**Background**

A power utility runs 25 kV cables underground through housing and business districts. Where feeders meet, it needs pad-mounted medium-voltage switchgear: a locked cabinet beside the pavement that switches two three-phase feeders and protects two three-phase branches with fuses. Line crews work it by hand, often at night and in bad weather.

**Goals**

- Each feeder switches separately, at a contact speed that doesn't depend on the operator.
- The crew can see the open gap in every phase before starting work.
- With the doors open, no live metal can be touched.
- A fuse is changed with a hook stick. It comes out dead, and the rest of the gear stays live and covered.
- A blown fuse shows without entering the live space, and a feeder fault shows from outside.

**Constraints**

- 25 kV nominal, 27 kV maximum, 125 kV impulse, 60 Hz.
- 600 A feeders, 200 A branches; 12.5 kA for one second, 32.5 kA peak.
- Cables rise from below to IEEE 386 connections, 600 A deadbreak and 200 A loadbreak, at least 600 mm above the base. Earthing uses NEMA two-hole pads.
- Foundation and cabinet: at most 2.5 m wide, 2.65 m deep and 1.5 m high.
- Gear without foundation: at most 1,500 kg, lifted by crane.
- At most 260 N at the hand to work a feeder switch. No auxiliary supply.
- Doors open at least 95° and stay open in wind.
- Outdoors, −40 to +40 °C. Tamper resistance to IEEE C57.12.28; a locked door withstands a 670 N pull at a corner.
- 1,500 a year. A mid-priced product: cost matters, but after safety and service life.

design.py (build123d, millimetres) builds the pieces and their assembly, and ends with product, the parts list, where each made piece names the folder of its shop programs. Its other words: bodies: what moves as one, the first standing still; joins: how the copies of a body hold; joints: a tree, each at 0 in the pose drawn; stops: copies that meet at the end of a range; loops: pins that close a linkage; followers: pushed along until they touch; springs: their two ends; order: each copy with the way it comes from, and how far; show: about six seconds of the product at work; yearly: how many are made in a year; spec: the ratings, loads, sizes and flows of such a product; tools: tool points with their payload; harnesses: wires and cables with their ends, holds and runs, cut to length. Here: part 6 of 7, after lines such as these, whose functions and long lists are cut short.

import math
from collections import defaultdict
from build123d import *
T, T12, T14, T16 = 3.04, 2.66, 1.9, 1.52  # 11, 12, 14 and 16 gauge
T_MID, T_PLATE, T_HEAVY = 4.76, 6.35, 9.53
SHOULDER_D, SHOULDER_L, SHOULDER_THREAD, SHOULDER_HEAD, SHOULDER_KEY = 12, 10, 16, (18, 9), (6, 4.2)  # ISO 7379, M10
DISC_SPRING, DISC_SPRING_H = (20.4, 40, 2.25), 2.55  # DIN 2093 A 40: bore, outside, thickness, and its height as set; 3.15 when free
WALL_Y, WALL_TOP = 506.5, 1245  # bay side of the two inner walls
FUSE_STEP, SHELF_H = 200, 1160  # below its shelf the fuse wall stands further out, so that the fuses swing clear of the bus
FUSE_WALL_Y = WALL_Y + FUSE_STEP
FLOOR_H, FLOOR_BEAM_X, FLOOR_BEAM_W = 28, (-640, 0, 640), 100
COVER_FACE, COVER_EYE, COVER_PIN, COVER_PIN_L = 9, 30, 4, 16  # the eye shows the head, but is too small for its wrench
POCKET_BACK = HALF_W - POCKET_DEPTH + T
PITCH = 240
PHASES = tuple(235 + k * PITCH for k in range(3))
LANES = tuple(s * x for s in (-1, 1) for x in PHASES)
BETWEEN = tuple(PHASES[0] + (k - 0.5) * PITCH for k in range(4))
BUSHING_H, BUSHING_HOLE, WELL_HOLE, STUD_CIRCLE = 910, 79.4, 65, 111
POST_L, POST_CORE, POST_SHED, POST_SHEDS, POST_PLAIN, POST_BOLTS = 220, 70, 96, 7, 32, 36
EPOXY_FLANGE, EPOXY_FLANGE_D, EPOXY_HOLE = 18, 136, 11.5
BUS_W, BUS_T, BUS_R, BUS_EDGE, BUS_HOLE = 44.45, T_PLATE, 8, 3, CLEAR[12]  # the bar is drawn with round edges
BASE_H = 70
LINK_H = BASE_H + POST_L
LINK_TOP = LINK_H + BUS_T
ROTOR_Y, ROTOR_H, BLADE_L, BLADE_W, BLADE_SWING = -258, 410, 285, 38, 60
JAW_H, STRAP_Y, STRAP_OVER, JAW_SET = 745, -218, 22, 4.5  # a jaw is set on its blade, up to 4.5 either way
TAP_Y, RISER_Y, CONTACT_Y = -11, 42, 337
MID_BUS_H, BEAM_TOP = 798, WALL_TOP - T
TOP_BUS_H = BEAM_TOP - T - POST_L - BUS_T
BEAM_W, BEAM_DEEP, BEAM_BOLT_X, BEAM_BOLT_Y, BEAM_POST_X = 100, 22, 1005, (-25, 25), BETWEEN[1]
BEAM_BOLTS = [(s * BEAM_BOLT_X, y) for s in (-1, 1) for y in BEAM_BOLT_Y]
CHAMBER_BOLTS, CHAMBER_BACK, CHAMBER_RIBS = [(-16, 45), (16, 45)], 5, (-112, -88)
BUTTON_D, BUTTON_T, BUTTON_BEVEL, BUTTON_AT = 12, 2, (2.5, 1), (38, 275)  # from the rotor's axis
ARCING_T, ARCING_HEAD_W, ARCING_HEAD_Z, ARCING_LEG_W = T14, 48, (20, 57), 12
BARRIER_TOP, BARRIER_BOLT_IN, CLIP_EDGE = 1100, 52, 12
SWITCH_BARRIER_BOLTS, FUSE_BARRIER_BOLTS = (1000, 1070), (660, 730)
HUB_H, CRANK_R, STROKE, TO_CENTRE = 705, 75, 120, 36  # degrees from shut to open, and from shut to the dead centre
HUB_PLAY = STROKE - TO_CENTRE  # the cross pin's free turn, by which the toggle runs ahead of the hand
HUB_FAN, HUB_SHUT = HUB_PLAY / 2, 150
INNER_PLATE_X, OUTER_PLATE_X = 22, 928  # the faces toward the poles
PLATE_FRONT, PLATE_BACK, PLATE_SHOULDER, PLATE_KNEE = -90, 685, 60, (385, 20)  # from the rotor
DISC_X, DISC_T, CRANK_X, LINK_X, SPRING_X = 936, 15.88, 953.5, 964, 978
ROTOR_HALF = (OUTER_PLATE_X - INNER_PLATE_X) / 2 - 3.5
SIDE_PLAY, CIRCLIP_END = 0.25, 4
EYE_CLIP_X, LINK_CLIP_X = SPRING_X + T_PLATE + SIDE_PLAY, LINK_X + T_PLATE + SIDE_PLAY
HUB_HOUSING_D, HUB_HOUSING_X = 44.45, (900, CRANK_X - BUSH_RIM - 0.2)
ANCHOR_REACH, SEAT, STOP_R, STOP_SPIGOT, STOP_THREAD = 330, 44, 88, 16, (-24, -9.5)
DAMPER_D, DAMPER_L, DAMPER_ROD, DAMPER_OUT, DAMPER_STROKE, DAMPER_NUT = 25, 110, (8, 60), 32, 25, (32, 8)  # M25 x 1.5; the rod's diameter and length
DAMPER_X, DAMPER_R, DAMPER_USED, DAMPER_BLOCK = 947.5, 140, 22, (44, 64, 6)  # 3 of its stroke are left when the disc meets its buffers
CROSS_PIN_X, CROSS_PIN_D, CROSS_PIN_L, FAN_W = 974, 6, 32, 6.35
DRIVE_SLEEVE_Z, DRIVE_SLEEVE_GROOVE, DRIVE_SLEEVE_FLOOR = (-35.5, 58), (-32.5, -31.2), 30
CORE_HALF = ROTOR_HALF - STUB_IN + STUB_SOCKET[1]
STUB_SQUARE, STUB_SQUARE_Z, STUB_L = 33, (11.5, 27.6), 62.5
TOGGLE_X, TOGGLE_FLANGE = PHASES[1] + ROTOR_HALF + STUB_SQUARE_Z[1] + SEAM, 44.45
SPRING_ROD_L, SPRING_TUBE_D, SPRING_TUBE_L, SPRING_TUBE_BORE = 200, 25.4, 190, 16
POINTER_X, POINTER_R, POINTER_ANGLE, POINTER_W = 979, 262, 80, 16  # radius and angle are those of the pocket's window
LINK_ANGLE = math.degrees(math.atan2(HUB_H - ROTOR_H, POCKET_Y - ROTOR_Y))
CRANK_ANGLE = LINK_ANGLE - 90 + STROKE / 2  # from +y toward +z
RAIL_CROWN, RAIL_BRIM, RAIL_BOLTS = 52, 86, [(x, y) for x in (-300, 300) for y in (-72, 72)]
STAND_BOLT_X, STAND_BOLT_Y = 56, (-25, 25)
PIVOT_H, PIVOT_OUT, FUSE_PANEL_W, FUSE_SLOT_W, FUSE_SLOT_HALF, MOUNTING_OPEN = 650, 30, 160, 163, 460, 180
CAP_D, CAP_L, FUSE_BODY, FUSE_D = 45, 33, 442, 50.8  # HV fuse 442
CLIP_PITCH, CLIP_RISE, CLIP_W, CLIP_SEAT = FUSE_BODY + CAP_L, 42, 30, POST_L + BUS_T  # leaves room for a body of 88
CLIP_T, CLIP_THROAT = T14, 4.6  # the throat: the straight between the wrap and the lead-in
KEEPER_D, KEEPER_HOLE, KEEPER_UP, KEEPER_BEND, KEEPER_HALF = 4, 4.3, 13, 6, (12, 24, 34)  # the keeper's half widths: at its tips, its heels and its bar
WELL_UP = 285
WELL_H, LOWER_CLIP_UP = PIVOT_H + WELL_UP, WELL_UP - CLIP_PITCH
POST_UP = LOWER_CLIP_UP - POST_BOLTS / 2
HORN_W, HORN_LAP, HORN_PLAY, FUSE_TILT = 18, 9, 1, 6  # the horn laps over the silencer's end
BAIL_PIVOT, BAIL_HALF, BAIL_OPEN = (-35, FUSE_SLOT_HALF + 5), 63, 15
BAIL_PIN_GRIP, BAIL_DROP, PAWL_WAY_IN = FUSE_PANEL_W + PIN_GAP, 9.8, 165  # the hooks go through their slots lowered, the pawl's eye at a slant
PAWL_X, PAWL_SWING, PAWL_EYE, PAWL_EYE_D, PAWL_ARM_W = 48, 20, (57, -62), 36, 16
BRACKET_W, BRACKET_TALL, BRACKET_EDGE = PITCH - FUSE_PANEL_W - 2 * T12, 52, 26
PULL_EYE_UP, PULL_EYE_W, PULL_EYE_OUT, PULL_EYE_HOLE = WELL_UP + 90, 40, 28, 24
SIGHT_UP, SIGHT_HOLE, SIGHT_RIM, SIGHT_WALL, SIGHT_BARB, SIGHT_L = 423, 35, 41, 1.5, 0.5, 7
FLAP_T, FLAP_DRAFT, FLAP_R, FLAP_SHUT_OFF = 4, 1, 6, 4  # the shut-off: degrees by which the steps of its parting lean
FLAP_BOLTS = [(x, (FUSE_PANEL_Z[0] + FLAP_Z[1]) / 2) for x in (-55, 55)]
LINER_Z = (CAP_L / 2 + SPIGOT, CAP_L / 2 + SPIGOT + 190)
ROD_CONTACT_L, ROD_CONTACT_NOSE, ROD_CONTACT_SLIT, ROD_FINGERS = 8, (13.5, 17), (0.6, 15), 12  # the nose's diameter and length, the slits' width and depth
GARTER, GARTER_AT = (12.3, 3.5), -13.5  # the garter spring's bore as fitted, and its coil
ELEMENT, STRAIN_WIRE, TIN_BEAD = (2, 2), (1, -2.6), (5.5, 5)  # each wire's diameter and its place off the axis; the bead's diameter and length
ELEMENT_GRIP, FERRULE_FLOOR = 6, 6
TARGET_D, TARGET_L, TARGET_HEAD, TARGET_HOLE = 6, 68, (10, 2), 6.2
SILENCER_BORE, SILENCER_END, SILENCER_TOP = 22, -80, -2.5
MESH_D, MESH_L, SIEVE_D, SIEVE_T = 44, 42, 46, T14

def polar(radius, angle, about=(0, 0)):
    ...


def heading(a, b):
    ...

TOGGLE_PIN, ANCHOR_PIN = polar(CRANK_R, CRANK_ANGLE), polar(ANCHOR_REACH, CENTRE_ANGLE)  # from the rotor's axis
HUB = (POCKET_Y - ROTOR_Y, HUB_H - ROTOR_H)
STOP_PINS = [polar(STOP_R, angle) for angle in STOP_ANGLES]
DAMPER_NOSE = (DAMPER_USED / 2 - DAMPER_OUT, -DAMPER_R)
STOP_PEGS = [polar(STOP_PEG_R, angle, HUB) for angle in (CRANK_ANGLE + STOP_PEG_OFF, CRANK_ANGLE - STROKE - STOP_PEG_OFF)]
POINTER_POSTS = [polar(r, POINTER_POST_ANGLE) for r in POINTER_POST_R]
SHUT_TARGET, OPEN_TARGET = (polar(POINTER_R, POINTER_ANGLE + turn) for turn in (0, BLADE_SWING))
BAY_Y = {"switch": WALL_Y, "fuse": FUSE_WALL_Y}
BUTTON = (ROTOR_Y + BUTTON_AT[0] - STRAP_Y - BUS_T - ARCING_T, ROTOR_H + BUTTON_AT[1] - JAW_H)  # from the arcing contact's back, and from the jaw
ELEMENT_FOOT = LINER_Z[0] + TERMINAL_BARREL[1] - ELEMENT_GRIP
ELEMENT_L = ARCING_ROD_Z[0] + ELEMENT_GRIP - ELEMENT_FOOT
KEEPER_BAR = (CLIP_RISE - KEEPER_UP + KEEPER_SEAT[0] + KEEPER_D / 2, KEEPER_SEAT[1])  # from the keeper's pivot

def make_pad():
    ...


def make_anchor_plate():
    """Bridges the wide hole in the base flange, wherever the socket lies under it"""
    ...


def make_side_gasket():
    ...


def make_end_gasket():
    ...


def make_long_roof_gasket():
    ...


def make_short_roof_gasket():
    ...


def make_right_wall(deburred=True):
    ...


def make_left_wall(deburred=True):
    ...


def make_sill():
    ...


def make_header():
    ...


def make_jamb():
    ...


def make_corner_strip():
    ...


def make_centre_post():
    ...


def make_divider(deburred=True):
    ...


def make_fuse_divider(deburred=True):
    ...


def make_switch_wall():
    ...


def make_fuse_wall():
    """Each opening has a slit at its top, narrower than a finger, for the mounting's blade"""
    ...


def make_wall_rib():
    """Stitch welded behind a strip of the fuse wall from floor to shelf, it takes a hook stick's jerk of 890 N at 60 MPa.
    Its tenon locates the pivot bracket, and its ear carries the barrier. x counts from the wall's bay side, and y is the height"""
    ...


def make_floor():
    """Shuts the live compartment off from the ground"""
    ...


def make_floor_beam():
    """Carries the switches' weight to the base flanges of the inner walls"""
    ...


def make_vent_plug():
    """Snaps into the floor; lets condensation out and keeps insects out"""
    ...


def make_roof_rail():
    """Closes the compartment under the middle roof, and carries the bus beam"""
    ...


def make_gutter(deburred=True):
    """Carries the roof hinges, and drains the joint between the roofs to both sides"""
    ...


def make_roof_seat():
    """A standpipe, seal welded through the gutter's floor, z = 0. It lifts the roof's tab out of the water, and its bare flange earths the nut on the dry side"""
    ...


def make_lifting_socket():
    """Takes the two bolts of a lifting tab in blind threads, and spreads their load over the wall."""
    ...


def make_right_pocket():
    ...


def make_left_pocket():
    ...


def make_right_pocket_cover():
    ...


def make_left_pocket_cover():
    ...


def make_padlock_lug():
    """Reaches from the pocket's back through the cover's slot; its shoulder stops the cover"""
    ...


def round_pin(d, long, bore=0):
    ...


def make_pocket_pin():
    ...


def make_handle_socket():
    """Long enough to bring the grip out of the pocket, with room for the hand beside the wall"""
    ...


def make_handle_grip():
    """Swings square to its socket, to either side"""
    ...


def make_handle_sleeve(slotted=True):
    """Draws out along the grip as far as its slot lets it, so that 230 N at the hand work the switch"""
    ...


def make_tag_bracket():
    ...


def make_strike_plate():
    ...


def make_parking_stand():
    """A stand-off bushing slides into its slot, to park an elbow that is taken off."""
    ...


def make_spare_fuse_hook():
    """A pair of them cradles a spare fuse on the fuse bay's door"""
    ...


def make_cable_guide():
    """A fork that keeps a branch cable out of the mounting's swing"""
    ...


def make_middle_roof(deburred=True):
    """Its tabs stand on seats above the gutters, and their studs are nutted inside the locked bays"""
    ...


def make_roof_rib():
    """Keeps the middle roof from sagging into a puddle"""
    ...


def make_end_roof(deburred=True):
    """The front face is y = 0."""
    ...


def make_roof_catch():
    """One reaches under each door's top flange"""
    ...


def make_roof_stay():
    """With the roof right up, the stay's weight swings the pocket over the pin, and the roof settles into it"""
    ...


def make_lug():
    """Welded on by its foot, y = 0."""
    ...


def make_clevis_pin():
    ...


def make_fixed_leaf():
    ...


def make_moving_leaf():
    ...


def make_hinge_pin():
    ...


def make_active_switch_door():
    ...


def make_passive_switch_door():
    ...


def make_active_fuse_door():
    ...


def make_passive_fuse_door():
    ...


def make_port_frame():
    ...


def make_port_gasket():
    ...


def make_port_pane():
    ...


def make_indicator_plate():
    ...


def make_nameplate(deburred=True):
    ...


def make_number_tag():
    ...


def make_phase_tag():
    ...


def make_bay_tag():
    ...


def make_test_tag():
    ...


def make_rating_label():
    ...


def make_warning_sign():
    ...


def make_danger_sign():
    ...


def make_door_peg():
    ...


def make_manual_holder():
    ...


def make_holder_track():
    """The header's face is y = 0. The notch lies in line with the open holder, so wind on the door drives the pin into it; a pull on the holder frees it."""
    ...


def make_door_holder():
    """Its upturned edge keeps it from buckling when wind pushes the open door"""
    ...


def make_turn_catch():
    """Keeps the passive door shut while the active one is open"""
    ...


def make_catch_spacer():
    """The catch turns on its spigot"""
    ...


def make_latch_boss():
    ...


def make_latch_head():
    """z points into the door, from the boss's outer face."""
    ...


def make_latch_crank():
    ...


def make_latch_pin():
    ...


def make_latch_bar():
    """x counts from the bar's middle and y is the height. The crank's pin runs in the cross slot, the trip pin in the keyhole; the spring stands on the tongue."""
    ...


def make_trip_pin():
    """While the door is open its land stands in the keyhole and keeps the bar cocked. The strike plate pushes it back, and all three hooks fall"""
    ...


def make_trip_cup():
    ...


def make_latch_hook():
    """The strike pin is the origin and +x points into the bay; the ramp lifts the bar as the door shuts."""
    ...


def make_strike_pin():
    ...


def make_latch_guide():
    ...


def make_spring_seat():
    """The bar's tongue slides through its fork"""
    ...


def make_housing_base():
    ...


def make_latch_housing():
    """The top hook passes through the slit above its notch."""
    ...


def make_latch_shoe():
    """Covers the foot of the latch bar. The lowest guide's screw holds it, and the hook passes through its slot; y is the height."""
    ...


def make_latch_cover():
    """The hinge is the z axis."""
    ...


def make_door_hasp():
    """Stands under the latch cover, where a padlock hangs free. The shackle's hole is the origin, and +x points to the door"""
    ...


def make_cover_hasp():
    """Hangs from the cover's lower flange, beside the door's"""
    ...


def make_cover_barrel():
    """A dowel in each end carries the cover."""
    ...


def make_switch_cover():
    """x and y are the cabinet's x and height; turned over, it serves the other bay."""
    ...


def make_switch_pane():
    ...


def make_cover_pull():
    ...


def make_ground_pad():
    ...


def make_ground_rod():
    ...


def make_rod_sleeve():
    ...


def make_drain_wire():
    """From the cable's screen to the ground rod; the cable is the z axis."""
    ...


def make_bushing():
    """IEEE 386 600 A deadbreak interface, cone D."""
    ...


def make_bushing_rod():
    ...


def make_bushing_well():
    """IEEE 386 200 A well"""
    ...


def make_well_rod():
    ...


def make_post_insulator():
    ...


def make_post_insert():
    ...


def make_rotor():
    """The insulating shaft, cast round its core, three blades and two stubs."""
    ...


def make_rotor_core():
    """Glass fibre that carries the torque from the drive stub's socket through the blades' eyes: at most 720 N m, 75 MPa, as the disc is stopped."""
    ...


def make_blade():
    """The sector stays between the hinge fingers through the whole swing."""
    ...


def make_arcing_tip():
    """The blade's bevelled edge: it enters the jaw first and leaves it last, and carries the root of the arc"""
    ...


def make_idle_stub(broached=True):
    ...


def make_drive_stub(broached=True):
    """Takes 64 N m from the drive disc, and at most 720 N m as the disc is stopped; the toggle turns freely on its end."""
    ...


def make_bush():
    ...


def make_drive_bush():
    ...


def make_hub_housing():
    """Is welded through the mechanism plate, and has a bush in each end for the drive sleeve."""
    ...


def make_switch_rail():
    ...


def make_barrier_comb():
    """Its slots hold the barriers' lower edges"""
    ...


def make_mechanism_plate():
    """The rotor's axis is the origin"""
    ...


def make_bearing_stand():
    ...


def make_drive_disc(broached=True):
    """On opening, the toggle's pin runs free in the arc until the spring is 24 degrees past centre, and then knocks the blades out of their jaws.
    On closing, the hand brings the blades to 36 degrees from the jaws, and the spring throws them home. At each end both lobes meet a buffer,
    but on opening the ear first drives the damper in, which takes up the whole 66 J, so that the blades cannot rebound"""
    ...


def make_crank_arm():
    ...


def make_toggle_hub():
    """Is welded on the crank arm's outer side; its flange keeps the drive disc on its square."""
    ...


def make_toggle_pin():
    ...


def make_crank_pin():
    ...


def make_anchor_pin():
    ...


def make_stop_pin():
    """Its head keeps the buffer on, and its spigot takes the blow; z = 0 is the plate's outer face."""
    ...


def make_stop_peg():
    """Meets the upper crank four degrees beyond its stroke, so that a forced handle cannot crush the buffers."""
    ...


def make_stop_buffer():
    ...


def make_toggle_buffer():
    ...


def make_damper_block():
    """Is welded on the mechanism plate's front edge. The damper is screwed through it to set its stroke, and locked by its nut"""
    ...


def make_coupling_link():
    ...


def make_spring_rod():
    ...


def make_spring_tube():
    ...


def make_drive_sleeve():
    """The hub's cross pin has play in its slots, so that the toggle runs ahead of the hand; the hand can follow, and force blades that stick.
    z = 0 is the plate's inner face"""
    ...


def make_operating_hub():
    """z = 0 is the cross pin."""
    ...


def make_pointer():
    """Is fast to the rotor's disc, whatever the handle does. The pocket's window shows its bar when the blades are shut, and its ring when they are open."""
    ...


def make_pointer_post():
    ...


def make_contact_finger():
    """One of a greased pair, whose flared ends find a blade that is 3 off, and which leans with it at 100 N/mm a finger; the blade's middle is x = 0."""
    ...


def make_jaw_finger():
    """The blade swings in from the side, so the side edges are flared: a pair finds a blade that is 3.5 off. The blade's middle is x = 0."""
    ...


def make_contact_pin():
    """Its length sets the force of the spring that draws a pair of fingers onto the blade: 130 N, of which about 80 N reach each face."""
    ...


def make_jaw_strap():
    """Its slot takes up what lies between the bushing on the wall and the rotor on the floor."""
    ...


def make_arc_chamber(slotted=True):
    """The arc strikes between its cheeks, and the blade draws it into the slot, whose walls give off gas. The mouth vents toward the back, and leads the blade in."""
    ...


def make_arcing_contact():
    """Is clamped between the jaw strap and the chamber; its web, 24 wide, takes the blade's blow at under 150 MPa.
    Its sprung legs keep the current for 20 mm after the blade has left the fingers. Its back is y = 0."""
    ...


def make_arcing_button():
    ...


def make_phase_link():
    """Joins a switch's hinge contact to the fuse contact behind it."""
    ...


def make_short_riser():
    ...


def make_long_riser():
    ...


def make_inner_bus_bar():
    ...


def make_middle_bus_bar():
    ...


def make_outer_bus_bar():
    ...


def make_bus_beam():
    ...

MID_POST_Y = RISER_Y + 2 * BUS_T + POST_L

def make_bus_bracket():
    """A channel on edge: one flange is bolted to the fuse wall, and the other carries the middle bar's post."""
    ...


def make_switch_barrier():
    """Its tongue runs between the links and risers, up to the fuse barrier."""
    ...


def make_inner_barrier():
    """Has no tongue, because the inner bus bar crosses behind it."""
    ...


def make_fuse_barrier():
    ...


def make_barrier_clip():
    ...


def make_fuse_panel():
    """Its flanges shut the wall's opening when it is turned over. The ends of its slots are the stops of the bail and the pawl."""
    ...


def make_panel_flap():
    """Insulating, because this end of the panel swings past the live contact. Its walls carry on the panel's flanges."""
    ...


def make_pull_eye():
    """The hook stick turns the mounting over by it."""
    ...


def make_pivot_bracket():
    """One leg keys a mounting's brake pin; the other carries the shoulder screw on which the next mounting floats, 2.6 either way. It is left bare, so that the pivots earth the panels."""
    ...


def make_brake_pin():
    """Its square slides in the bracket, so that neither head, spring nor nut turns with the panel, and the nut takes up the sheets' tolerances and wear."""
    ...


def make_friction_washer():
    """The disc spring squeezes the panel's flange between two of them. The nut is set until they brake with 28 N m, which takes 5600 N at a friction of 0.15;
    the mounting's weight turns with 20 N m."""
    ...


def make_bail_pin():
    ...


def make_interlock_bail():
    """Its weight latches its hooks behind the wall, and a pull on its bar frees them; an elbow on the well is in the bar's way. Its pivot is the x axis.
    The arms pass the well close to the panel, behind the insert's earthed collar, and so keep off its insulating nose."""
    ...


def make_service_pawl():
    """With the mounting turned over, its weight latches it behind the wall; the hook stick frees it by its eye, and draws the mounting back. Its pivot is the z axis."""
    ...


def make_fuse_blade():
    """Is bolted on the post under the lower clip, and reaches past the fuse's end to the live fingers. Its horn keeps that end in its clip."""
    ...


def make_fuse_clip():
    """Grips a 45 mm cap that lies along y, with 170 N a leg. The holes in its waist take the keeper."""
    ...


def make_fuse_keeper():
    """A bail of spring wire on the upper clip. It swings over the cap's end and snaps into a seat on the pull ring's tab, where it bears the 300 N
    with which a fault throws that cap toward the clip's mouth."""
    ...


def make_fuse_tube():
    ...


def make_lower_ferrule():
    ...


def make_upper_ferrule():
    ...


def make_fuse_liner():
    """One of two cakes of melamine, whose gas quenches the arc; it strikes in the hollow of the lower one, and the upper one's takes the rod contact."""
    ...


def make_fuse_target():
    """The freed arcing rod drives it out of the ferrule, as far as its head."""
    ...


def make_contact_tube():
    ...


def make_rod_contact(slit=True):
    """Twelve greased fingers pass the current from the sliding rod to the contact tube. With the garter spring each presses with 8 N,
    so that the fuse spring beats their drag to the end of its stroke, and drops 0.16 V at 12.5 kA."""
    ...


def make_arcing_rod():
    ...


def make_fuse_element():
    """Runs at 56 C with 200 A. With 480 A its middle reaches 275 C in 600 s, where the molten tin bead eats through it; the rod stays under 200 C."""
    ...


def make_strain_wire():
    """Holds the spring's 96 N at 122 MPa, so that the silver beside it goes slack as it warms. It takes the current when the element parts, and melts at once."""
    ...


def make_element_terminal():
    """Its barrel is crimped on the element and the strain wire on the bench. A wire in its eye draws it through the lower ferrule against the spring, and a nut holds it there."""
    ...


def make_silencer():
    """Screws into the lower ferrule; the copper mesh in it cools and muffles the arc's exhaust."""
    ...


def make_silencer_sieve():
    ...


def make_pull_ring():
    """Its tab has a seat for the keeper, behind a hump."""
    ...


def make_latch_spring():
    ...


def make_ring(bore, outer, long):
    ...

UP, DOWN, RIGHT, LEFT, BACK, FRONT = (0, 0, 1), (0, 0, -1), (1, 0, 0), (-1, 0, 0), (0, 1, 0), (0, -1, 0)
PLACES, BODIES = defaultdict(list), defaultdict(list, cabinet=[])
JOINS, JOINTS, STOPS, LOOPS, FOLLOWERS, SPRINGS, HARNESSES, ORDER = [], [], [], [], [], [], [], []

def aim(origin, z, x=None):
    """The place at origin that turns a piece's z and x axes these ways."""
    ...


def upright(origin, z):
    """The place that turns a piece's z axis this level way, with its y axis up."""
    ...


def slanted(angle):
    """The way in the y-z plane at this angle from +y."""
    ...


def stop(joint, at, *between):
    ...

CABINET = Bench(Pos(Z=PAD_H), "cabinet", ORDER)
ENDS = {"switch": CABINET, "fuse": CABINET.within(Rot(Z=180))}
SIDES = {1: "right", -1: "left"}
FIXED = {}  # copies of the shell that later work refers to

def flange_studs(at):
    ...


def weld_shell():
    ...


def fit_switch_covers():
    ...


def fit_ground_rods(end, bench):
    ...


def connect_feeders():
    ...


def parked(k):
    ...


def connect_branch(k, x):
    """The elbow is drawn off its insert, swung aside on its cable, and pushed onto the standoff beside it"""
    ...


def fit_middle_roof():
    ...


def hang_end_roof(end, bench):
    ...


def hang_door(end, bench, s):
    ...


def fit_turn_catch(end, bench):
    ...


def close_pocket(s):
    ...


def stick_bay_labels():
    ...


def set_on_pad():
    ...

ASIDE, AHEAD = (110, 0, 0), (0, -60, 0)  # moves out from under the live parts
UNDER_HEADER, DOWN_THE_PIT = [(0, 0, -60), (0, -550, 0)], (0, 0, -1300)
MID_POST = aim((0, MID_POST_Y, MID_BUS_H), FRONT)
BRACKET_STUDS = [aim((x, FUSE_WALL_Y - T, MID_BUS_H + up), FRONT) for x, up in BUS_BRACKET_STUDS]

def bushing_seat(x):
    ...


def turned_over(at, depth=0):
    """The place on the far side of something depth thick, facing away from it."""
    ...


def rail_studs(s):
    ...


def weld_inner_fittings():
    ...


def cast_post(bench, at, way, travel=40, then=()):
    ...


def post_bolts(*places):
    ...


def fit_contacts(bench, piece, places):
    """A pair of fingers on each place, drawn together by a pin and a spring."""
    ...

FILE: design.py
def build_switch(s):
    side, out, damper = SIDES[s], (s, 0, 0), f"{SIDES[s]} damper"
    drive, link, toggle, rod, tube, rotor, hub = (f"{side} {part}" for part in ("switch", "link", "toggle", "spring rod", "spring tube", "rotor", "hub"))

    def spot(x, p=(0, 0)):
        return s * x, ROTOR_Y + p[0], ROTOR_H + p[1]

    def axial(x, p=(0, 0), angle=0):
        return aim(spot(x, p), out, slanted(angle))

    def plate(x, thick, p=(0, 0), angle=0):
        return aim(spot(x if s > 0 else x + thick, p), RIGHT, slanted(angle))

    frame = CABINET.aside(f"{side} switch")
    cheek = frame.put("Mechanism plate", plate(OUTER_PLATE_X, T_PLATE))
    for y in (ROTOR_Y, CONTACT_Y):
        rail = frame.put("Switch rail", Pos(s * PHASES[1], y, FLOOR_H), (-s, 0, 0), weld=cheek)
        frame.put("Barrier comb", upright((s * PHASES[1], y + RAIL_CROWN + T, BASE_H), BACK), weld=rail)
    housing = frame.put("Hub housing", axial(HUB_HOUSING_X[0], HUB), travel=60, weld=cheek)
    frame.put("Stop peg", [axial(OUTER_PLATE_X, p) for p in STOP_PEGS], weld=cheek)
    frame.put("Damper block", aim(spot(DAMPER_X, (PLATE_FRONT, -DAMPER_R)), FRONT), weld=cheek)
    anchor = frame.put("Anchor pin", axial(OUTER_PLATE_X, ANCHOR_PIN), weld=cheek)
    frame.put("Drive bush", axial(OUTER_PLATE_X), (-s, 0, 0), press=cheek)
    for x, way in zip(HUB_HOUSING_X, (s, -s)):
        frame.put("Bush", aim(spot(x, HUB), (way, 0, 0)), (-way, 0, 0), press=housing)
    stops = frame.put("Stop buffer", [axial(OUTER_PLATE_X + T_PLATE, p) for p in STOP_PINS])
    frame.put("Stop pin", [axial(OUTER_PLATE_X + T_PLATE, p) for p in STOP_PINS], travel=60)
    frame.fasten([aim(spot(OUTER_PLATE_X, p), (-s, 0, 0)) for p in STOP_PINS], "Contact nut M12")
    nose = aim(spot(DAMPER_X, DAMPER_NOSE), BACK)
    cylinder, plunger = frame.put("Damper", nose, FRONT, DAMPER_L), frame.put("Damper rod", nose, body=damper)
    frame.steps[-2:] = [{**frame.steps[-2], "put": [cylinder, plunger]}]  # one bought unit
    frame.fasten([aim(spot(DAMPER_X, (PLATE_FRONT - DISC_T, -DAMPER_R)), FRONT)], "Damper nut")
    feet = [Pos(s * x, y, BASE_H) for x in PHASES for y in (ROTOR_Y, CONTACT_Y)]
    for at in feet:
        cast_post(frame, at, UP)
    frame.fasten(post_bolts(*[turned_over(at, T) for at in feet]), "Bolt M8x16")
    frame.put("Phase link", [Pos(s * x, TAP_Y, LINK_H) for x in PHASES])

    casting = frame.aside(rotor, body=rotor)
    core = casting.put("Rotor core", aim(spot(PHASES[1]), RIGHT))
    inserts = [casting.put("Blade", aim(spot(x), RIGHT), out, 2 * CORE_HALF) for x in PHASES]
    for x, blade in zip(PHASES, inserts):
        casting.put("Arcing tip", aim(spot(x), RIGHT), UP, solder=blade)  # silver brazed by induction
    stubs = {"Idle stub": aim(spot(PHASES[1] - ROTOR_HALF), (-s, 0, 0)), "Drive stub": axial(PHASES[1] + ROTOR_HALF)}
    inserts += [core, *(casting.put(piece, at, travel=60, glue=core) for piece, at in stubs.items())]
    casting.put("Rotor", aim(spot(PHASES[1]), RIGHT), overmould=inserts)
    frame.mount(casting, (-s, 0, 0), 60)
    stand = frame.aside(f"{side} bearing stand")
    upright_plate = stand.put("Bearing stand", aim((s * INNER_PLATE_X, ROTOR_Y, BASE_H), UP, out))
    stand.put("Bush", aim(spot(INNER_PLATE_X), (-s, 0, 0)), out, press=upright_plate)
    frame.mount(stand, (-s, 0, 0), 70)
    stand_bolts = [Pos(s * STAND_BOLT_X, ROTOR_Y + y, BASE_H + T_PLATE) for y in STAND_BOLT_Y]
    frame.fasten(stand_bolts, "Bolt M8x25")
    frame.fasten([turned_over(at, T_PLATE + T) for at in stand_bolts], "Lock nut M8")
    fit_contacts(frame, "Contact finger", [at * Pos(Z=POST_L + BUS_T) for at in feet])

    lobes = frame.aside(f"{side} drive disc", body=rotor)
    disc = lobes.put("Drive disc", plate(DISC_X, DISC_T))
    lobes.put("Pointer post", [axial(DISC_X, p) for p in POINTER_POSTS], weld=disc)
    frame.mount(lobes, out, 60)
    crank_pin = polar(CRANK_R, CRANK_ANGLE, HUB)
    lever = frame.aside(toggle, body=toggle)
    arm = lever.put("Crank arm", plate(CRANK_X, T_HEAVY, angle=CRANK_ANGLE))
    lever.put("Toggle hub", axial(TOGGLE_X), (-s, 0, 0), weld=arm)
    toggle_pin = lever.put("Toggle pin", axial(DISC_X, TOGGLE_PIN), weld=arm)
    striker = lever.put("Toggle buffer", axial(DISC_X, TOGGLE_PIN), (-s, 0, 0), glue=toggle_pin)
    frame.mount(lever, out, 50)
    frame.put("Circlip 20", axial(PHASES[1] + ROTOR_HALF + STUB_L - CIRCLIP_END), body=rotor, snap=inserts[-1])
    crank = frame.aside(f"{side} crank", body=drive)
    arm = crank.put("Crank arm", plate(CRANK_X, T_HEAVY, HUB, CRANK_ANGLE))
    sleeve = crank.put("Drive sleeve", axial(OUTER_PLATE_X, HUB, HUB_SHUT - HUB_FAN), travel=80, weld=arm)
    upper_pin = crank.put("Crank pin", axial(CRANK_X, crank_pin), weld=arm)
    frame.mount(crank, out, 80)
    frame.put("Circlip 25", axial(OUTER_PLATE_X + DRIVE_SLEEVE_GROOVE[0] + 0.1, HUB), (-s, 0, 0), body=drive, snap=sleeve)
    frame.put("Coupling link", plate(LINK_X, T_PLATE, TOGGLE_PIN, LINK_ANGLE), out, body=link)
    frame.put("Circlip 16", axial(LINK_CLIP_X, crank_pin), body=drive, snap=upper_pin)
    lean = heading(TOGGLE_PIN, ANCHOR_PIN)
    rod_at, tube_at = aim(spot(SPRING_X, TOGGLE_PIN), slanted(lean), RIGHT), aim(spot(SPRING_X, ANCHOR_PIN), slanted(lean + 180), RIGHT)
    strut = frame.aside(f"{side} spring strut")
    strut.put("Spring tube", tube_at, body=tube)
    spring = strut.put("Toggle spring", tube_at * Pos(Z=SEAT), travel=160)
    strut.put("Spring rod", rod_at, slanted(lean + 180), 170, body=rod)
    frame.mount(strut, out, 50)
    frame.put("Circlip 16", axial(EYE_CLIP_X, TOGGLE_PIN), body=toggle, snap=toggle_pin)
    frame.put("Circlip 16", axial(EYE_CLIP_X, ANCHOR_PIN), snap=anchor)
    frame.put("Pointer", plate(POINTER_X, T14), out, body=rotor)
    frame.within(body=rotor).fasten([axial(POINTER_X + T14, p) for p in POINTER_POSTS], "Washer bolt M6x12")
    CABINET.mount(frame, UP, 40, [(-s * 20, 20, 0), (0, 0, 1260)])  # lowered clear of the pocket, then set over its studs
    CABINET.fasten([at * Pos(Z=T) for at in rail_studs(s)], "Flange nut M8")

    CABINET.put("Sight plug", axial(POCKET_BACK, SHUT_TARGET), travel=90, snap=FIXED[s, "pocket"])
    spindle = CABINET.put("Operating hub", axial(CROSS_PIN_X, HUB, HUB_SHUT), travel=120, body=hub)
    cross_pin = CABINET.put("Cross pin", aim(spot(CROSS_PIN_X, HUB), slanted(HUB_SHUT), RIGHT) * Pos(Z=-CROSS_PIN_L / 2), body=hub, press=spindle)

    CABINET.joint(drive, "hinge", "cabinet", drive, spot(OUTER_PLATE_X, HUB), LEFT, [0, STROKE])
    CABINET.joint(hub, "hinge", drive, hub, spot(CROSS_PIN_X, HUB), LEFT, [0, HUB_PLAY], holds_by="hand")
    CABINET.joint(link, "hinge", drive, link, spot(LINK_X, crank_pin), LEFT)
    CABINET.joint(rotor, "hinge", "cabinet", rotor, spot(OUTER_PLATE_X), LEFT, [0, BLADE_SWING])
    CABINET.joint(toggle, "hinge", "cabinet", toggle, spot(CRANK_X), LEFT)
    CABINET.joint(rod, "hinge", toggle, rod, spot(SPRING_X, TOGGLE_PIN), LEFT)
    CABINET.joint(tube, "slide", rod, tube, tuple((rod_at * Pos(Z=0.75 * SPRING_ROD_L)).position), slanted(lean))
    CABINET.loop([link, toggle], spot(LINK_X, TOGGLE_PIN), LEFT)
    CABINET.loop([tube, "cabinet"], spot(SPRING_X, ANCHOR_PIN), LEFT)
    FOLLOWERS.append({"joint": rotor, "between": [disc, striker], "pushed": True})  # past the dead centre the spring drives, ahead of the hand
    SPRINGS.append({"copy": spring, "from": [tube, CABINET.point((tube_at * Pos(Z=SEAT)).position)], "to": [rod, CABINET.point((rod_at * Pos(Z=SEAT)).position)]})
    CABINET.joint(damper, "slide", "cabinet", damper, tuple((nose * Pos(Z=-DAMPER_D / 2)).position), FRONT, [0, DAMPER_STROKE])
    FOLLOWERS.append({"joint": damper, "between": [plunger, disc], "toward": -1})
    for at, buffer in enumerate(stops):
        stop(drive, at * STROKE, disc, buffer)
        stop(rotor, at * BLADE_SWING, disc, buffer)
        stop(hub, at * HUB_PLAY, cross_pin, sleeve)


def fit_bushings():
    for k, x in enumerate(LANES, 1):
        group = CABINET.aside(f"bushing {k}", bushing_seat(x))
        group.put("Bushing", Pos(), overmould=group.put("Bushing rod", Pos()))
        CABINET.mount(group, BACK, 130)
    CABINET.fasten([turned_over(at, EPOXY_FLANGE) for x in LANES for at in flange_studs(bushing_seat(x))], "Flange nut M10")
    for k, x in enumerate(LANES, 1):
        set_jaw(k, x)


def set_jaw(k, x):
    """The jaw is built on the bench round a gauge blade. It is slid onto its own shut blade, which centres it, and only then bolted to the bushing;
    the rotor's end float of 0.5 is all that is left of the 1.7 that the chamber allows."""
    jaw, back = CABINET.aside(f"jaw {k}", Pos(x, 0, JAW_H)), Pos(Y=STRAP_Y + BUS_T + ARCING_T)
    jaw.put("Jaw strap", Pos(Y=STRAP_Y))
    fit_contacts(jaw, "Jaw finger", [aim((0, ROTOR_Y, 0), DOWN)])
    jaw.fasten(post_bolts(Pos(0, ROTOR_Y, BUS_T)), "Nut M8")
    group = jaw.aside(f"arcing contact {k}", back)
    contact = group.put("Arcing contact", Pos())
    for s in SIDES:
        group.put("Arcing button", aim((s * (BUS_T / 2 + BUTTON_T), *BUTTON), (-s, 0, 0)), DOWN, solder=contact)  # silver brazed by induction
    jaw.mount(group, BACK, 40)
    jaw.put("Arc chamber", back, BACK)
    jaw.fasten([back * aim((u, CHAMBER_BACK, v), BACK) for u, v in CHAMBER_BOLTS], "Bolt M6x12")
    CABINET.mount(jaw, BACK, 100)
    CABINET.fasten([aim((x, STRAP_Y + BUS_T, BUSHING_H), BACK)], "Contact bolt M12x35")


def bolt_laps(places, *then):
    CABINET.fasten(places, "Contact bolt M12x35", then=then)
    CABINET.fasten([turned_over(at, 2 * BUS_T) for at in places], "Contact nut M12", then=then)


def fit_lower_bus():
    CABINET.put("Inner bus bar", Pos(0, TAP_Y, LINK_TOP))
    CABINET.put("Short riser", [Pos(s * PHASES[1], TAP_Y, LINK_TOP) for s in SIDES])
    CABINET.put("Long riser", [Pos(s * PHASES[2], TAP_Y, LINK_TOP) for s in SIDES])
    bolt_laps([Pos(x, TAP_Y, LINK_TOP + BUS_T) for x in LANES], ASIDE, AHEAD)
    CABINET.put("Bus bracket", Pos(0, MID_POST_Y, MID_BUS_H), FRONT, FUSE_STEP + 40, [(0, 0, 600)])
    CABINET.fasten([at * Pos(Z=T_MID) for at in BRACKET_STUDS], "Flange nut M8", travel=FUSE_STEP + 40, then=[(0, 0, 600)])
    cast_post(CABINET, MID_POST, FRONT)
    CABINET.fasten(post_bolts(turned_over(MID_POST, T_MID)), "Bolt M8x16")


def fit_upper_bus():
    CABINET.put("Middle bus bar", MID_POST * Pos(Z=POST_L), UP, 80)
    CABINET.fasten(post_bolts(MID_POST * Pos(Z=POST_L + BUS_T)), "Contact bolt M8x25")
    bolt_laps([aim((s * PHASES[1], RISER_Y + 2 * BUS_T, MID_BUS_H), BACK) for s in SIDES])
    CABINET.put("Bus beam", Pos(0, TAP_Y, BEAM_TOP), travel=300)
    CABINET.turn((0, TAP_Y, BEAM_TOP), UP, 19)  # swung in under the roof rails
    ends = [Pos(x, TAP_Y + y, WALL_TOP) for x, y in BEAM_BOLTS]
    CABINET.fasten(ends, "Bolt M8x16")
    for s, pair in ((-1, ends[:2]), (1, ends[2:])):
        CABINET.fasten([turned_over(at, 2 * T) for at in pair], "Flange nut M8", then=[(-s * 100, -150, 0), (0, 0, 200)])
    for s in SIDES:
        cast_post(CABINET, Pos(s * BEAM_POST_X, TAP_Y, TOP_BUS_H + BUS_T), DOWN, 30, [(s * PITCH / 2, 0, 0), (0, 120, 0), (0, 0, 300)])
    CABINET.fasten(post_bolts(*[Pos(s * BEAM_POST_X, TAP_Y, BEAM_TOP) for s in SIDES]), "Bolt M8x16")
    CABINET.put("Outer bus bar", Pos(0, TAP_Y, TOP_BUS_H), BACK, 90, [(0, 0, 300)])
    bolt_laps([Pos(s * PHASES[2], TAP_Y, TOP_BUS_H + BUS_T) for s in SIDES], (0, -120, 0))
    CABINET.fasten(post_bolts(*[aim((s * BEAM_POST_X, TAP_Y, TOP_BUS_H), DOWN) for s in SIDES]), "Contact bolt M8x25", then=[(0, 90, 0)])


def build_fuse(fuse):
    contact_tube = fuse.put("Contact tube", Pos(Z=LINER_Z[1]))
    fuse.put("Rod contact", Pos(Z=LINER_Z[1]), DOWN, solder=contact_tube)
    garter = fuse.put("Garter spring", Pos(Z=LINER_Z[1] + GARTER_AT))
    fuse.steps[-1] = {"put": [garter], "in_place": "wound"}  # is laid round the fingers, and its ends are hooked together
    fuse.put("Fuse spring", Pos(Z=LINER_Z[1] + ROD_CONTACT_L), travel=240)
    rod = fuse.put("Arcing rod", Pos(), travel=FUSE_BODY)
    element = fuse.put("Fuse element", Pos(ELEMENT[1], 0, ELEMENT_FOOT), DOWN, crimp=rod)
    fuse.put("Tin bead", Pos(ELEMENT[1], 0, ELEMENT_FOOT + (ELEMENT_L - TIN_BEAD[1]) / 2), DOWN, solder=element)
    wire = fuse.put("Strain wire", Pos(STRAIN_WIRE[1], 0, ELEMENT_FOOT), DOWN, crimp=rod)
    fuse.put("Element terminal", Pos(Z=LINER_Z[0]), DOWN, crimp=[element, wire])
    head, muffler = fuse.aside(f"{fuse.name} head"), fuse.aside(f"{fuse.name} silencer")
    upper = head.put("Upper ferrule", aim((0, 0, CLIP_PITCH), DOWN, LEFT), solder=contact_tube)
    ring = head.put("Pull ring", aim((0, 0, CLIP_PITCH), RIGHT), BACK, solder=upper)
    head.put("Fuse target", Pos(Z=CLIP_PITCH + CAP_L / 2 - TARGET_L), DOWN, 80, glue=upper)  # a drop of sealant, put on last, which the blow tears
    fuse.mount(head, UP, 40)
    for at in (turned_over(Pos(Z=LINER_Z[1])), Pos(Z=LINER_Z[0])):
        fuse.put("Fuse liner", at, DOWN, 240)
    tube = fuse.put("Fuse tube", Pos(Z=CAP_L / 2), DOWN, FUSE_BODY, glue=upper)
    lower = fuse.put("Lower ferrule", Pos(), DOWN, glue=tube)
    fuse.fasten([aim((0, 0, LINER_Z[0] - FERRULE_FLOOR), DOWN)], "Nut M6", travel=60)  # runs over the wire that holds the spring cocked
    silencer = muffler.put("Silencer", Pos())
    muffler.put("Silencer mesh", Pos(Z=SILENCER_END + SIEVE_T), DOWN, 60)
    muffler.put("Silencer sieve", Pos(Z=SILENCER_END), DOWN, solder=silencer)
    fuse.mount(muffler, DOWN, 40)
    return (lower, upper), ring


def hang_fuse_mounting(k, x):
    name, bail_body, pawl_body, bay = f"fuse mounting {k}", f"bail {k}", f"pawl {k}", ENDS["fuse"].within(Pos(x, -FUSE_WALL_Y, PIVOT_H))
    group = bay.aside(name, body=name)
    well, post = aim((0, 0, WELL_UP), FRONT), aim((0, 0, POST_UP), BACK, UP)
    panel = group.put("Fuse panel", Pos())
    group.put("Pull eye", aim((0, -T, PULL_EYE_UP), RIGHT, UP), FRONT, weld=panel)
    group.studs("Stud M10x35", [turned_over(at) for at in flange_studs(well)], panel)
    group.put("Sight plug", aim((0, -T, SIGHT_UP), FRONT), snap=panel)
    group.put("Panel flap", Pos(), BACK, 80)
    group.fasten([aim((u, FLAP_T, v), BACK) for u, v in FLAP_BOLTS], "Washer bolt M6x12")
    casting = group.aside(f"well {k}", well)
    casting.put("Bushing well", Pos(), overmould=casting.put("Well rod", Pos()))
    group.mount(casting, BACK, 60)
    group.fasten([turned_over(at, EPOXY_FLANGE) for at in flange_studs(well)], "Flange nut M10")
    cast_post(group, post, BACK)
    group.fasten(post_bolts(turned_over(post, T)), "Bolt M8x16")
    group.put("Fuse blade", Pos(), BACK)
    seats = [aim((0, CLIP_SEAT, z), BACK) for z in (LOWER_CLIP_UP, WELL_UP)]
    clips = group.put("Fuse clip", seats)
    group.fasten([aim((0, CLIP_SEAT, LOWER_CLIP_UP - POST_BOLTS), BACK), seats[0] * Pos(Z=CLIP_T)], "Contact bolt M8x25")
    group.fasten([seats[1] * Pos(Z=CLIP_T)], "Contact bolt M8x16")
    fuse = group.aside(f"fuse {k}", Pos(0, CLIP_SEAT + CLIP_RISE, LOWER_CLIP_UP))
    caps, ring = build_fuse(fuse)
    JOINS.extend([clip, cap, "snap"] for clip, cap in zip(clips, caps))
    group.mount(fuse, slanted(90 - FUSE_TILT), 12, [(0, 60, 0)])
    group.turn((0, CLIP_SEAT + CLIP_RISE, LOWER_CLIP_UP), LEFT, FUSE_TILT)  # its end goes behind the horn, and then its head swings in
    heel = (0, CLIP_SEAT + KEEPER_UP, WELL_UP)
    group.put("Fuse keeper", aim(heel, slanted(heading((0, 0), KEEPER_BAR))), UP, snap=[clips[1], ring])
    group.turn(heel, RIGHT, 70)
    bay.mount(group, FRONT, 270, UNDER_HEADER)
    braked, floating = (aim((s * (PITCH - BRACKET_W) / 2, -PIVOT_OUT, 0), (-s, 0, 0)) for s in SIDES)
    bay.put("Shoulder screw", floating * Pos(Z=SHOULDER_L))
    bay.fasten([turned_over(floating, T)], "Flange nut M10", travel=20, then=[AHEAD])
    washer = bay.put("Friction washer", braked, FRONT, 60)
    bay.put("Friction washer", braked * Pos(Z=T12 + T))
    bay.put("Brake pin", turned_over(braked * Pos(Z=2 * T12 + T)), LEFT)
    bay.put("Disc spring", turned_over(braked, T), travel=22, then=[AHEAD])
    bay.fasten([turned_over(braked, T + DISC_SPRING_H)], "Brake nut", travel=20, then=[AHEAD])
    axle = Pos(0, *BAIL_PIVOT)
    pawl = bay.put("Service pawl", axle * aim((PAWL_X, 0, 0), RIGHT, slanted(PAWL_SWING)), slanted(PAWL_WAY_IN), 120, UNDER_HEADER, body=pawl_body)
    bail = bay.put("Interlock bail", axle, DOWN, BAIL_DROP, [(0, -150, 0), *UNDER_HEADER], body=bail_body)
    head = axle * aim((math.copysign(FUSE_PANEL_W / 2, x), 0, 0), (x / abs(x), 0, 0))
    pin = bay.put("Bail pin", head, travel=170, then=[AHEAD], body=name)
    bay.put("E-clip", turned_over(head, BAIL_PIN_GRIP), travel=6, body=name, snap=pin)
    FIXED["insert", k] = bay.put("Bushing insert", well, travel=80, body=name)
    bay.joint(name, "hinge", "cabinet", name, (0, -PIVOT_OUT, 0), RIGHT, [0, MOUNTING_OPEN], after={**parked(k), bail_body: BAIL_OPEN}, holds_by=[washer, panel])
    bay.joint(bail_body, "hinge", name, bail_body, (0, *BAIL_PIVOT), LEFT, [0, BAIL_OPEN], after=parked(k), holds_by="hand")
    bay.joint(pawl_body, "hinge", name, pawl_body, (PAWL_X, *BAIL_PIVOT), LEFT, [0, PAWL_SWING], holds_by="hand")
    for joint, end, pair in ((name, MOUNTING_OPEN, (panel, FIXED["fuse", "wall"])), (bail_body, BAIL_OPEN, (bail, panel)), (pawl_body, PAWL_SWING, (pawl, panel))):
        for at in (0, end):
            stop(joint, at, *pair)


def fit_barriers(front_piece, planes):
    strips = [s * x for s in SIDES for x in planes]
    for end, piece, heights, way_in in (("switch", front_piece, SWITCH_BARRIER_BOLTS, (BACK, 260, [(0, 0, 1200)])),
                                        ("fuse", "Fuse barrier", FUSE_BARRIER_BOLTS, (UP, 25, [(-12, 0, 0), (0, FUSE_STEP, 0), (0, 0, 1200)]))):
        ENDS[end].put(piece, [aim((x, 0, 0), RIGHT) for x in strips], *way_in)
        ENDS[end].fasten([aim((x - T_MID / 2, BARRIER_BOLT_IN - BAY_Y[end], h), LEFT) for x in strips for h in heights], "Bolt M6x12", travel=25)


weld_shell()
weld_inner_fittings()
for side in SIDES:
    build_switch(side)
fit_bushings()
fit_barriers("Inner barrier", BETWEEN[:1])
fit_lower_bus()
fit_barriers("Switch barrier", BETWEEN[1:])
fit_upper_bus()
for number, lane in enumerate(LANES, 1):
    hang_fuse_mounting(number, lane)
for side in SIDES:
    close_pocket(side)
fit_switch_covers()
stick_bay_labels()
for end, bench in ENDS.items():
    fit_ground_rods(end, bench)
connect_feeders()  # the user connects feeders and branches on site, through the open doors
for number, lane in enumerate(LANES, 1):
    connect_branch(number, lane)
fit_middle_roof()
set_on_pad()
for end, bench in ENDS.items():
    hang_end_roof(end, bench)
    hang_door(end, bench, -1)
    fit_turn_catch(end, bench)
    hang_door(end, bench, 1)


def copies(piece, shape):
    return [at * shape for at in PLACES[piece]]


if __name__ == "__main__":
    assembly = Compound(children=[
        *copies("Right wall", make_right_wall()),  # Right wall
        *copies("Left wall", make_left_wall()),  # Left wall
        *copies("Switch wall", make_switch_wall()),  # Switch wall
        *copies("Fuse wall", make_fuse_wall()),  # Fuse wall
        *copies("Wall rib", make_wall_rib()),  # Wall rib
        *copies("Sill", make_sill()),  # Sill
        *copies("Header", make_header()),  # Header
        *copies("Jamb", make_jamb()),  # Jamb
        *copies("Corner strip", make_corner_strip()),  # Corner strip
        *copies("Centre post", make_centre_post()),  # Centre post
        *copies("Divider", make_divider()),  # Divider
        *copies("Fuse divider", make_fuse_divider()),  # Fuse divider
        *copies("Roof rail", make_roof_rail()),  # Roof rail
        *copies("Gutter", make_gutter()),  # Gutter
        *copies("Roof seat", make_roof_seat()),  # Roof seat
        *copies("Right pocket", make_right_pocket()),  # Right pocket
        *copies("Left pocket", make_left_pocket()),  # Left pocket
        *copies("Middle roof", make_middle_roof()),  # Middle roof
        *copies("Roof rib", make_roof_rib()),  # Roof rib
        *copies("End roof", make_end_roof()),  # End roof
        *copies("Roof catch", make_roof_catch()),  # Roof catch
        *copies("Lug", make_lug()),  # Lug
        *copies("Padlock lug", make_padlock_lug()),  # Padlock lug
        *copies("Active switch door", make_active_switch_door()),  # Active switch door
        *copies("Passive switch door", make_passive_switch_door()),  # Passive switch door
        *copies("Active fuse door", make_active_fuse_door()),  # Active fuse door
        *copies("Passive fuse door", make_passive_fuse_door()),  # Passive fuse door
        *copies("Spring seat", make_spring_seat()),  # Spring seat
        *copies("Barrier clip", make_barrier_clip()),  # Barrier clip
        *copies("Bus bracket", make_bus_bracket()),  # Bus bracket
        *copies("Pivot bracket", make_pivot_bracket()),  # Pivot bracket
        *copies("Brake pin", make_brake_pin()),  # Brake pin
        *copies("Lifting socket", make_lifting_socket()),  # Lifting socket
        *copies("Right pocket cover", make_right_pocket_cover()),  # Right pocket cover
        *copies("Left pocket cover", make_left_pocket_cover()),  # Left pocket cover
        *copies("Latch cover", make_latch_cover()),  # Latch cover
        *copies("Door hasp", make_door_hasp()),  # Door hasp
        *copies("Cover hasp", make_cover_hasp()),  # Cover hasp
        *copies("Cover barrel", make_cover_barrel()),  # Cover barrel
        *copies("Fixed leaf", make_fixed_leaf()),  # Fixed leaf
        *copies("Moving leaf", make_moving_leaf()),  # Moving leaf
        *copies("Switch cover", make_switch_cover()),  # Switch cover
        *copies("Cover pull", make_cover_pull()),  # Cover pull
        *copies("Fuse panel", make_fuse_panel()),  # Fuse panel
        *copies("Pull eye", make_pull_eye()),  # Pull eye
        *copies("Tag bracket", make_tag_bracket()),  # Tag bracket
        *copies("Manual holder", make_manual_holder()),  # Manual holder
        *copies("Floor", make_floor()),  # Floor
        *copies("Floor beam", make_floor_beam()),  # Floor beam
        *copies("Bus beam", make_bus_beam()),  # Bus beam
        *copies("Latch housing", make_latch_housing()),  # Latch housing
        *copies("Latch shoe", make_latch_shoe()),  # Latch shoe
        *copies("Indicator plate", make_indicator_plate()),  # Indicator plate
        *copies("Switch rail", make_switch_rail()),  # Switch rail
        *copies("Barrier comb", make_barrier_comb()),  # Barrier comb
        *copies("Mechanism plate", make_mechanism_plate()),  # Mechanism plate
        *copies("Bearing stand", make_bearing_stand()),  # Bearing stand
        *copies("Drive disc", make_drive_disc()),  # Drive disc
        *copies("Crank arm", make_crank_arm()),  # Crank arm
        *copies("Coupling link", make_coupling_link()),  # Coupling link
        *copies("Service pawl", make_service_pawl()),  # Service pawl
        *copies("Friction washer", make_friction_washer()),  # Friction washer
        *copies("Bail pin", make_bail_pin()),  # Bail pin
        *copies("Interlock bail", make_interlock_bail()),  # Interlock bail
        *copies("Handle grip", make_handle_grip()),  # Handle grip
        *copies("Handle sleeve", make_handle_sleeve()),  # Handle sleeve
        *copies("Toggle hub", make_toggle_hub()),  # Toggle hub
        *copies("Toggle pin", make_toggle_pin()),  # Toggle pin
        *copies("Crank pin", make_crank_pin()),  # Crank pin
        *copies("Anchor pin", make_anchor_pin()),  # Anchor pin
        *copies("Stop pin", make_stop_pin()),  # Stop pin
        *copies("Stop buffer", make_stop_buffer()),  # Stop buffer
        *copies("Toggle buffer", make_toggle_buffer()),  # Toggle buffer

        *copies("Drive sleeve", make_drive_sleeve()),  # Drive sleeve
        *copies("Hub housing", make_hub_housing()),  # Hub housing
        *copies("Spring rod", make_spring_rod()),  # Spring rod
        *copies("Spring tube", make_spring_tube()),  # Spring tube
        *copies("Idle stub", make_idle_stub()),  # Idle stub
        *copies("Drive stub", make_drive_stub()),  # Drive stub
        *copies("Handle socket", make_handle_socket()),  # Handle socket
        *copies("Hinge pin", make_hinge_pin()),  # Hinge pin
        *copies("Pocket pin", make_pocket_pin()),  # Pocket pin
        *copies("Cover pin", round_pin(COVER_PIN, COVER_PIN_L)),  # Cover pin
        *copies("Clevis pin", make_clevis_pin()),  # Clevis pin
        *copies("Stop peg", make_stop_peg()),  # Stop peg
        *copies("Damper block", make_damper_block()),  # Damper block
        *copies("Door peg", make_door_peg()),  # Door peg
        *copies("Port frame", make_port_frame()),  # Port frame
        *copies("Housing base", make_housing_base()),  # Housing base
        *copies("Number tag", make_number_tag()),  # Number tag
        *copies("Phase tag", make_phase_tag()),  # Phase tag
        *copies("Bay tag", make_bay_tag()),  # Bay tag
        *copies("Test tag", make_test_tag()),  # Test tag
        *copies("Rating label", make_rating_label()),  # Rating label
        *copies("Roof stay", make_roof_stay()),  # Roof stay
        *copies("Door holder", make_door_holder()),  # Door holder
        *copies("Holder track", make_holder_track()),  # Holder track
        *copies("Turn catch", make_turn_catch()),  # Turn catch
        *copies("Catch spacer", make_catch_spacer()),  # Catch spacer
        *copies("Latch boss", make_latch_boss()),  # Latch boss
        *copies("Latch head", make_latch_head()),  # Latch head
        *copies("Latch crank", make_latch_crank()),  # Latch crank
        *copies("Latch pin", make_latch_pin()),  # Latch pin
        *copies("Latch bar", make_latch_bar()),  # Latch bar
        *copies("Latch hook", make_latch_hook()),  # Latch hook
        *copies("Latch guide", make_latch_guide()),  # Latch guide
        *copies("Trip cup", make_trip_cup()),  # Trip cup
        *copies("Trip pin", make_trip_pin()),  # Trip pin
        *copies("Strike pin", make_strike_pin()),  # Strike pin
        *copies("Strike plate", make_strike_plate()),  # Strike plate
        *copies("Parking stand", make_parking_stand()),  # Parking stand
        *copies("Cable guide", make_cable_guide()),  # Cable guide
        *copies("Spare fuse hook", make_spare_fuse_hook()),  # Spare fuse hook
        *copies("Ground pad", make_ground_pad()),  # Ground pad
        *copies("Rod sleeve", make_rod_sleeve()),  # Rod sleeve
        *copies("Operating hub", make_operating_hub()),  # Operating hub
        *copies("Pointer", make_pointer()),  # Pointer
        *copies("Pointer post", make_pointer_post()),  # Pointer post
        *copies("Blade", make_blade()),  # Blade
        *copies("Arcing tip", make_arcing_tip()),  # Arcing tip
        *copies("Arcing contact", make_arcing_contact()),  # Arcing contact
        *copies("Arcing button", make_arcing_button()),  # Arcing button
        *copies("Contact finger", make_contact_finger()),  # Contact finger
        *copies("Jaw finger", make_jaw_finger()),  # Jaw finger
        *copies("Contact pin", make_contact_pin()),  # Contact pin
        *copies("Jaw strap", make_jaw_strap()),  # Jaw strap
        *copies("Phase link", make_phase_link()),  # Phase link
        *copies("Short riser", make_short_riser()),  # Short riser
        *copies("Long riser", make_long_riser()),  # Long riser
        *copies("Inner bus bar", make_inner_bus_bar()),  # Inner bus bar
        *copies("Middle bus bar", make_middle_bus_bar()),  # Middle bus bar
        *copies("Outer bus bar", make_outer_bus_bar()),  # Outer bus bar
        *copies("Bushing rod", make_bushing_rod()),  # Bushing rod
        *copies("Well rod", make_well_rod()),  # Well rod
        *copies("Ground rod", make_ground_rod()),  # Ground rod
        *copies("Drain wire", make_drain_wire()),  # Drain wire
        *copies("Fuse blade", make_fuse_blade()),  # Fuse blade
        *copies("Contact tube", make_contact_tube()),  # Contact tube
        *copies("Rod contact", make_rod_contact()),  # Rod contact
        *copies("Arcing rod", make_arcing_rod()),  # Arcing rod
        *copies("Bushing", make_bushing()),  # Bushing
        *copies("Bushing well", make_bushing_well()),  # Bushing well
        *copies("Post insulator", make_post_insulator()),  # Post insulator
        *copies("Rotor", make_rotor()),  # Rotor
        *copies("Rotor core", make_rotor_core()),  # Rotor core
        *copies("Switch barrier", make_switch_barrier()),  # Switch barrier
        *copies("Inner barrier", make_inner_barrier()),  # Inner barrier
        *copies("Fuse barrier", make_fuse_barrier()),  # Fuse barrier
        *copies("Panel flap", make_panel_flap()),  # Panel flap
        *copies("Lower ferrule", make_lower_ferrule()),  # Lower ferrule
        *copies("Upper ferrule", make_upper_ferrule()),  # Upper ferrule
        *copies("Silencer", make_silencer()),  # Silencer
        *copies("Silencer sieve", make_silencer_sieve()),  # Silencer sieve
        *copies("Silencer mesh", make_ring(0, MESH_D, MESH_L)),  # Silencer mesh
        *copies("Pull ring", make_pull_ring()),  # Pull ring
        *copies("Bush", make_bush()),  # Bush
        *copies("Drive bush", make_drive_bush()),  # Drive bush
        *copies("Fuse clip", make_fuse_clip()),  # Fuse clip
        *copies("Fuse keeper", make_fuse_keeper()),  # Fuse keeper
        *copies("Post insert", make_post_insert()),  # Post insert
        *copies("Nameplate", make_nameplate()),  # Nameplate
        *copies("Warning sign", make_warning_sign()),  # Warning sign
        *copies("Danger sign", make_danger_sign()),  # Danger sign
        *copies("Port pane", make_port_pane()),  # Port pane
        *copies("Switch pane", make_switch_pane()),  # Switch pane
        *copies("Arc chamber", make_arc_chamber()),  # Arc chamber
        *copies("Vent plug", make_vent_plug()),  # Vent plug
        *copies("Side gasket", make_side_gasket()),  # Side gasket
        *copies("End gasket", make_end_gasket()),  # End gasket
        *copies("Long roof gasket", make_long_roof_gasket()),  # Long roof gasket
        *copies("Short roof gasket", make_short_roof_gasket()),  # Short roof gasket
        *copies("Port gasket", make_port_gasket()),  # Port gasket
        *copies("Fuse tube", make_fuse_tube()),  # Fuse tube
        *copies("Fuse liner", make_fuse_liner()),  # Fuse liner
        *copies("Fuse target", make_fuse_target()),  # Fuse target
        *copies("Fuse element", make_fuse_element()),  # Fuse element
        *copies("Strain wire", make_strain_wire()),  # Strain wire
        *copies("Element terminal", make_element_terminal()),  # Element terminal
        *copies("Pad", make_pad()),  # Pad
        *copies("Anchor plate", make_anchor_plate()),  # Anchor plate
        *copies("Latch spring", make_latch_spring()),  # Latch spring
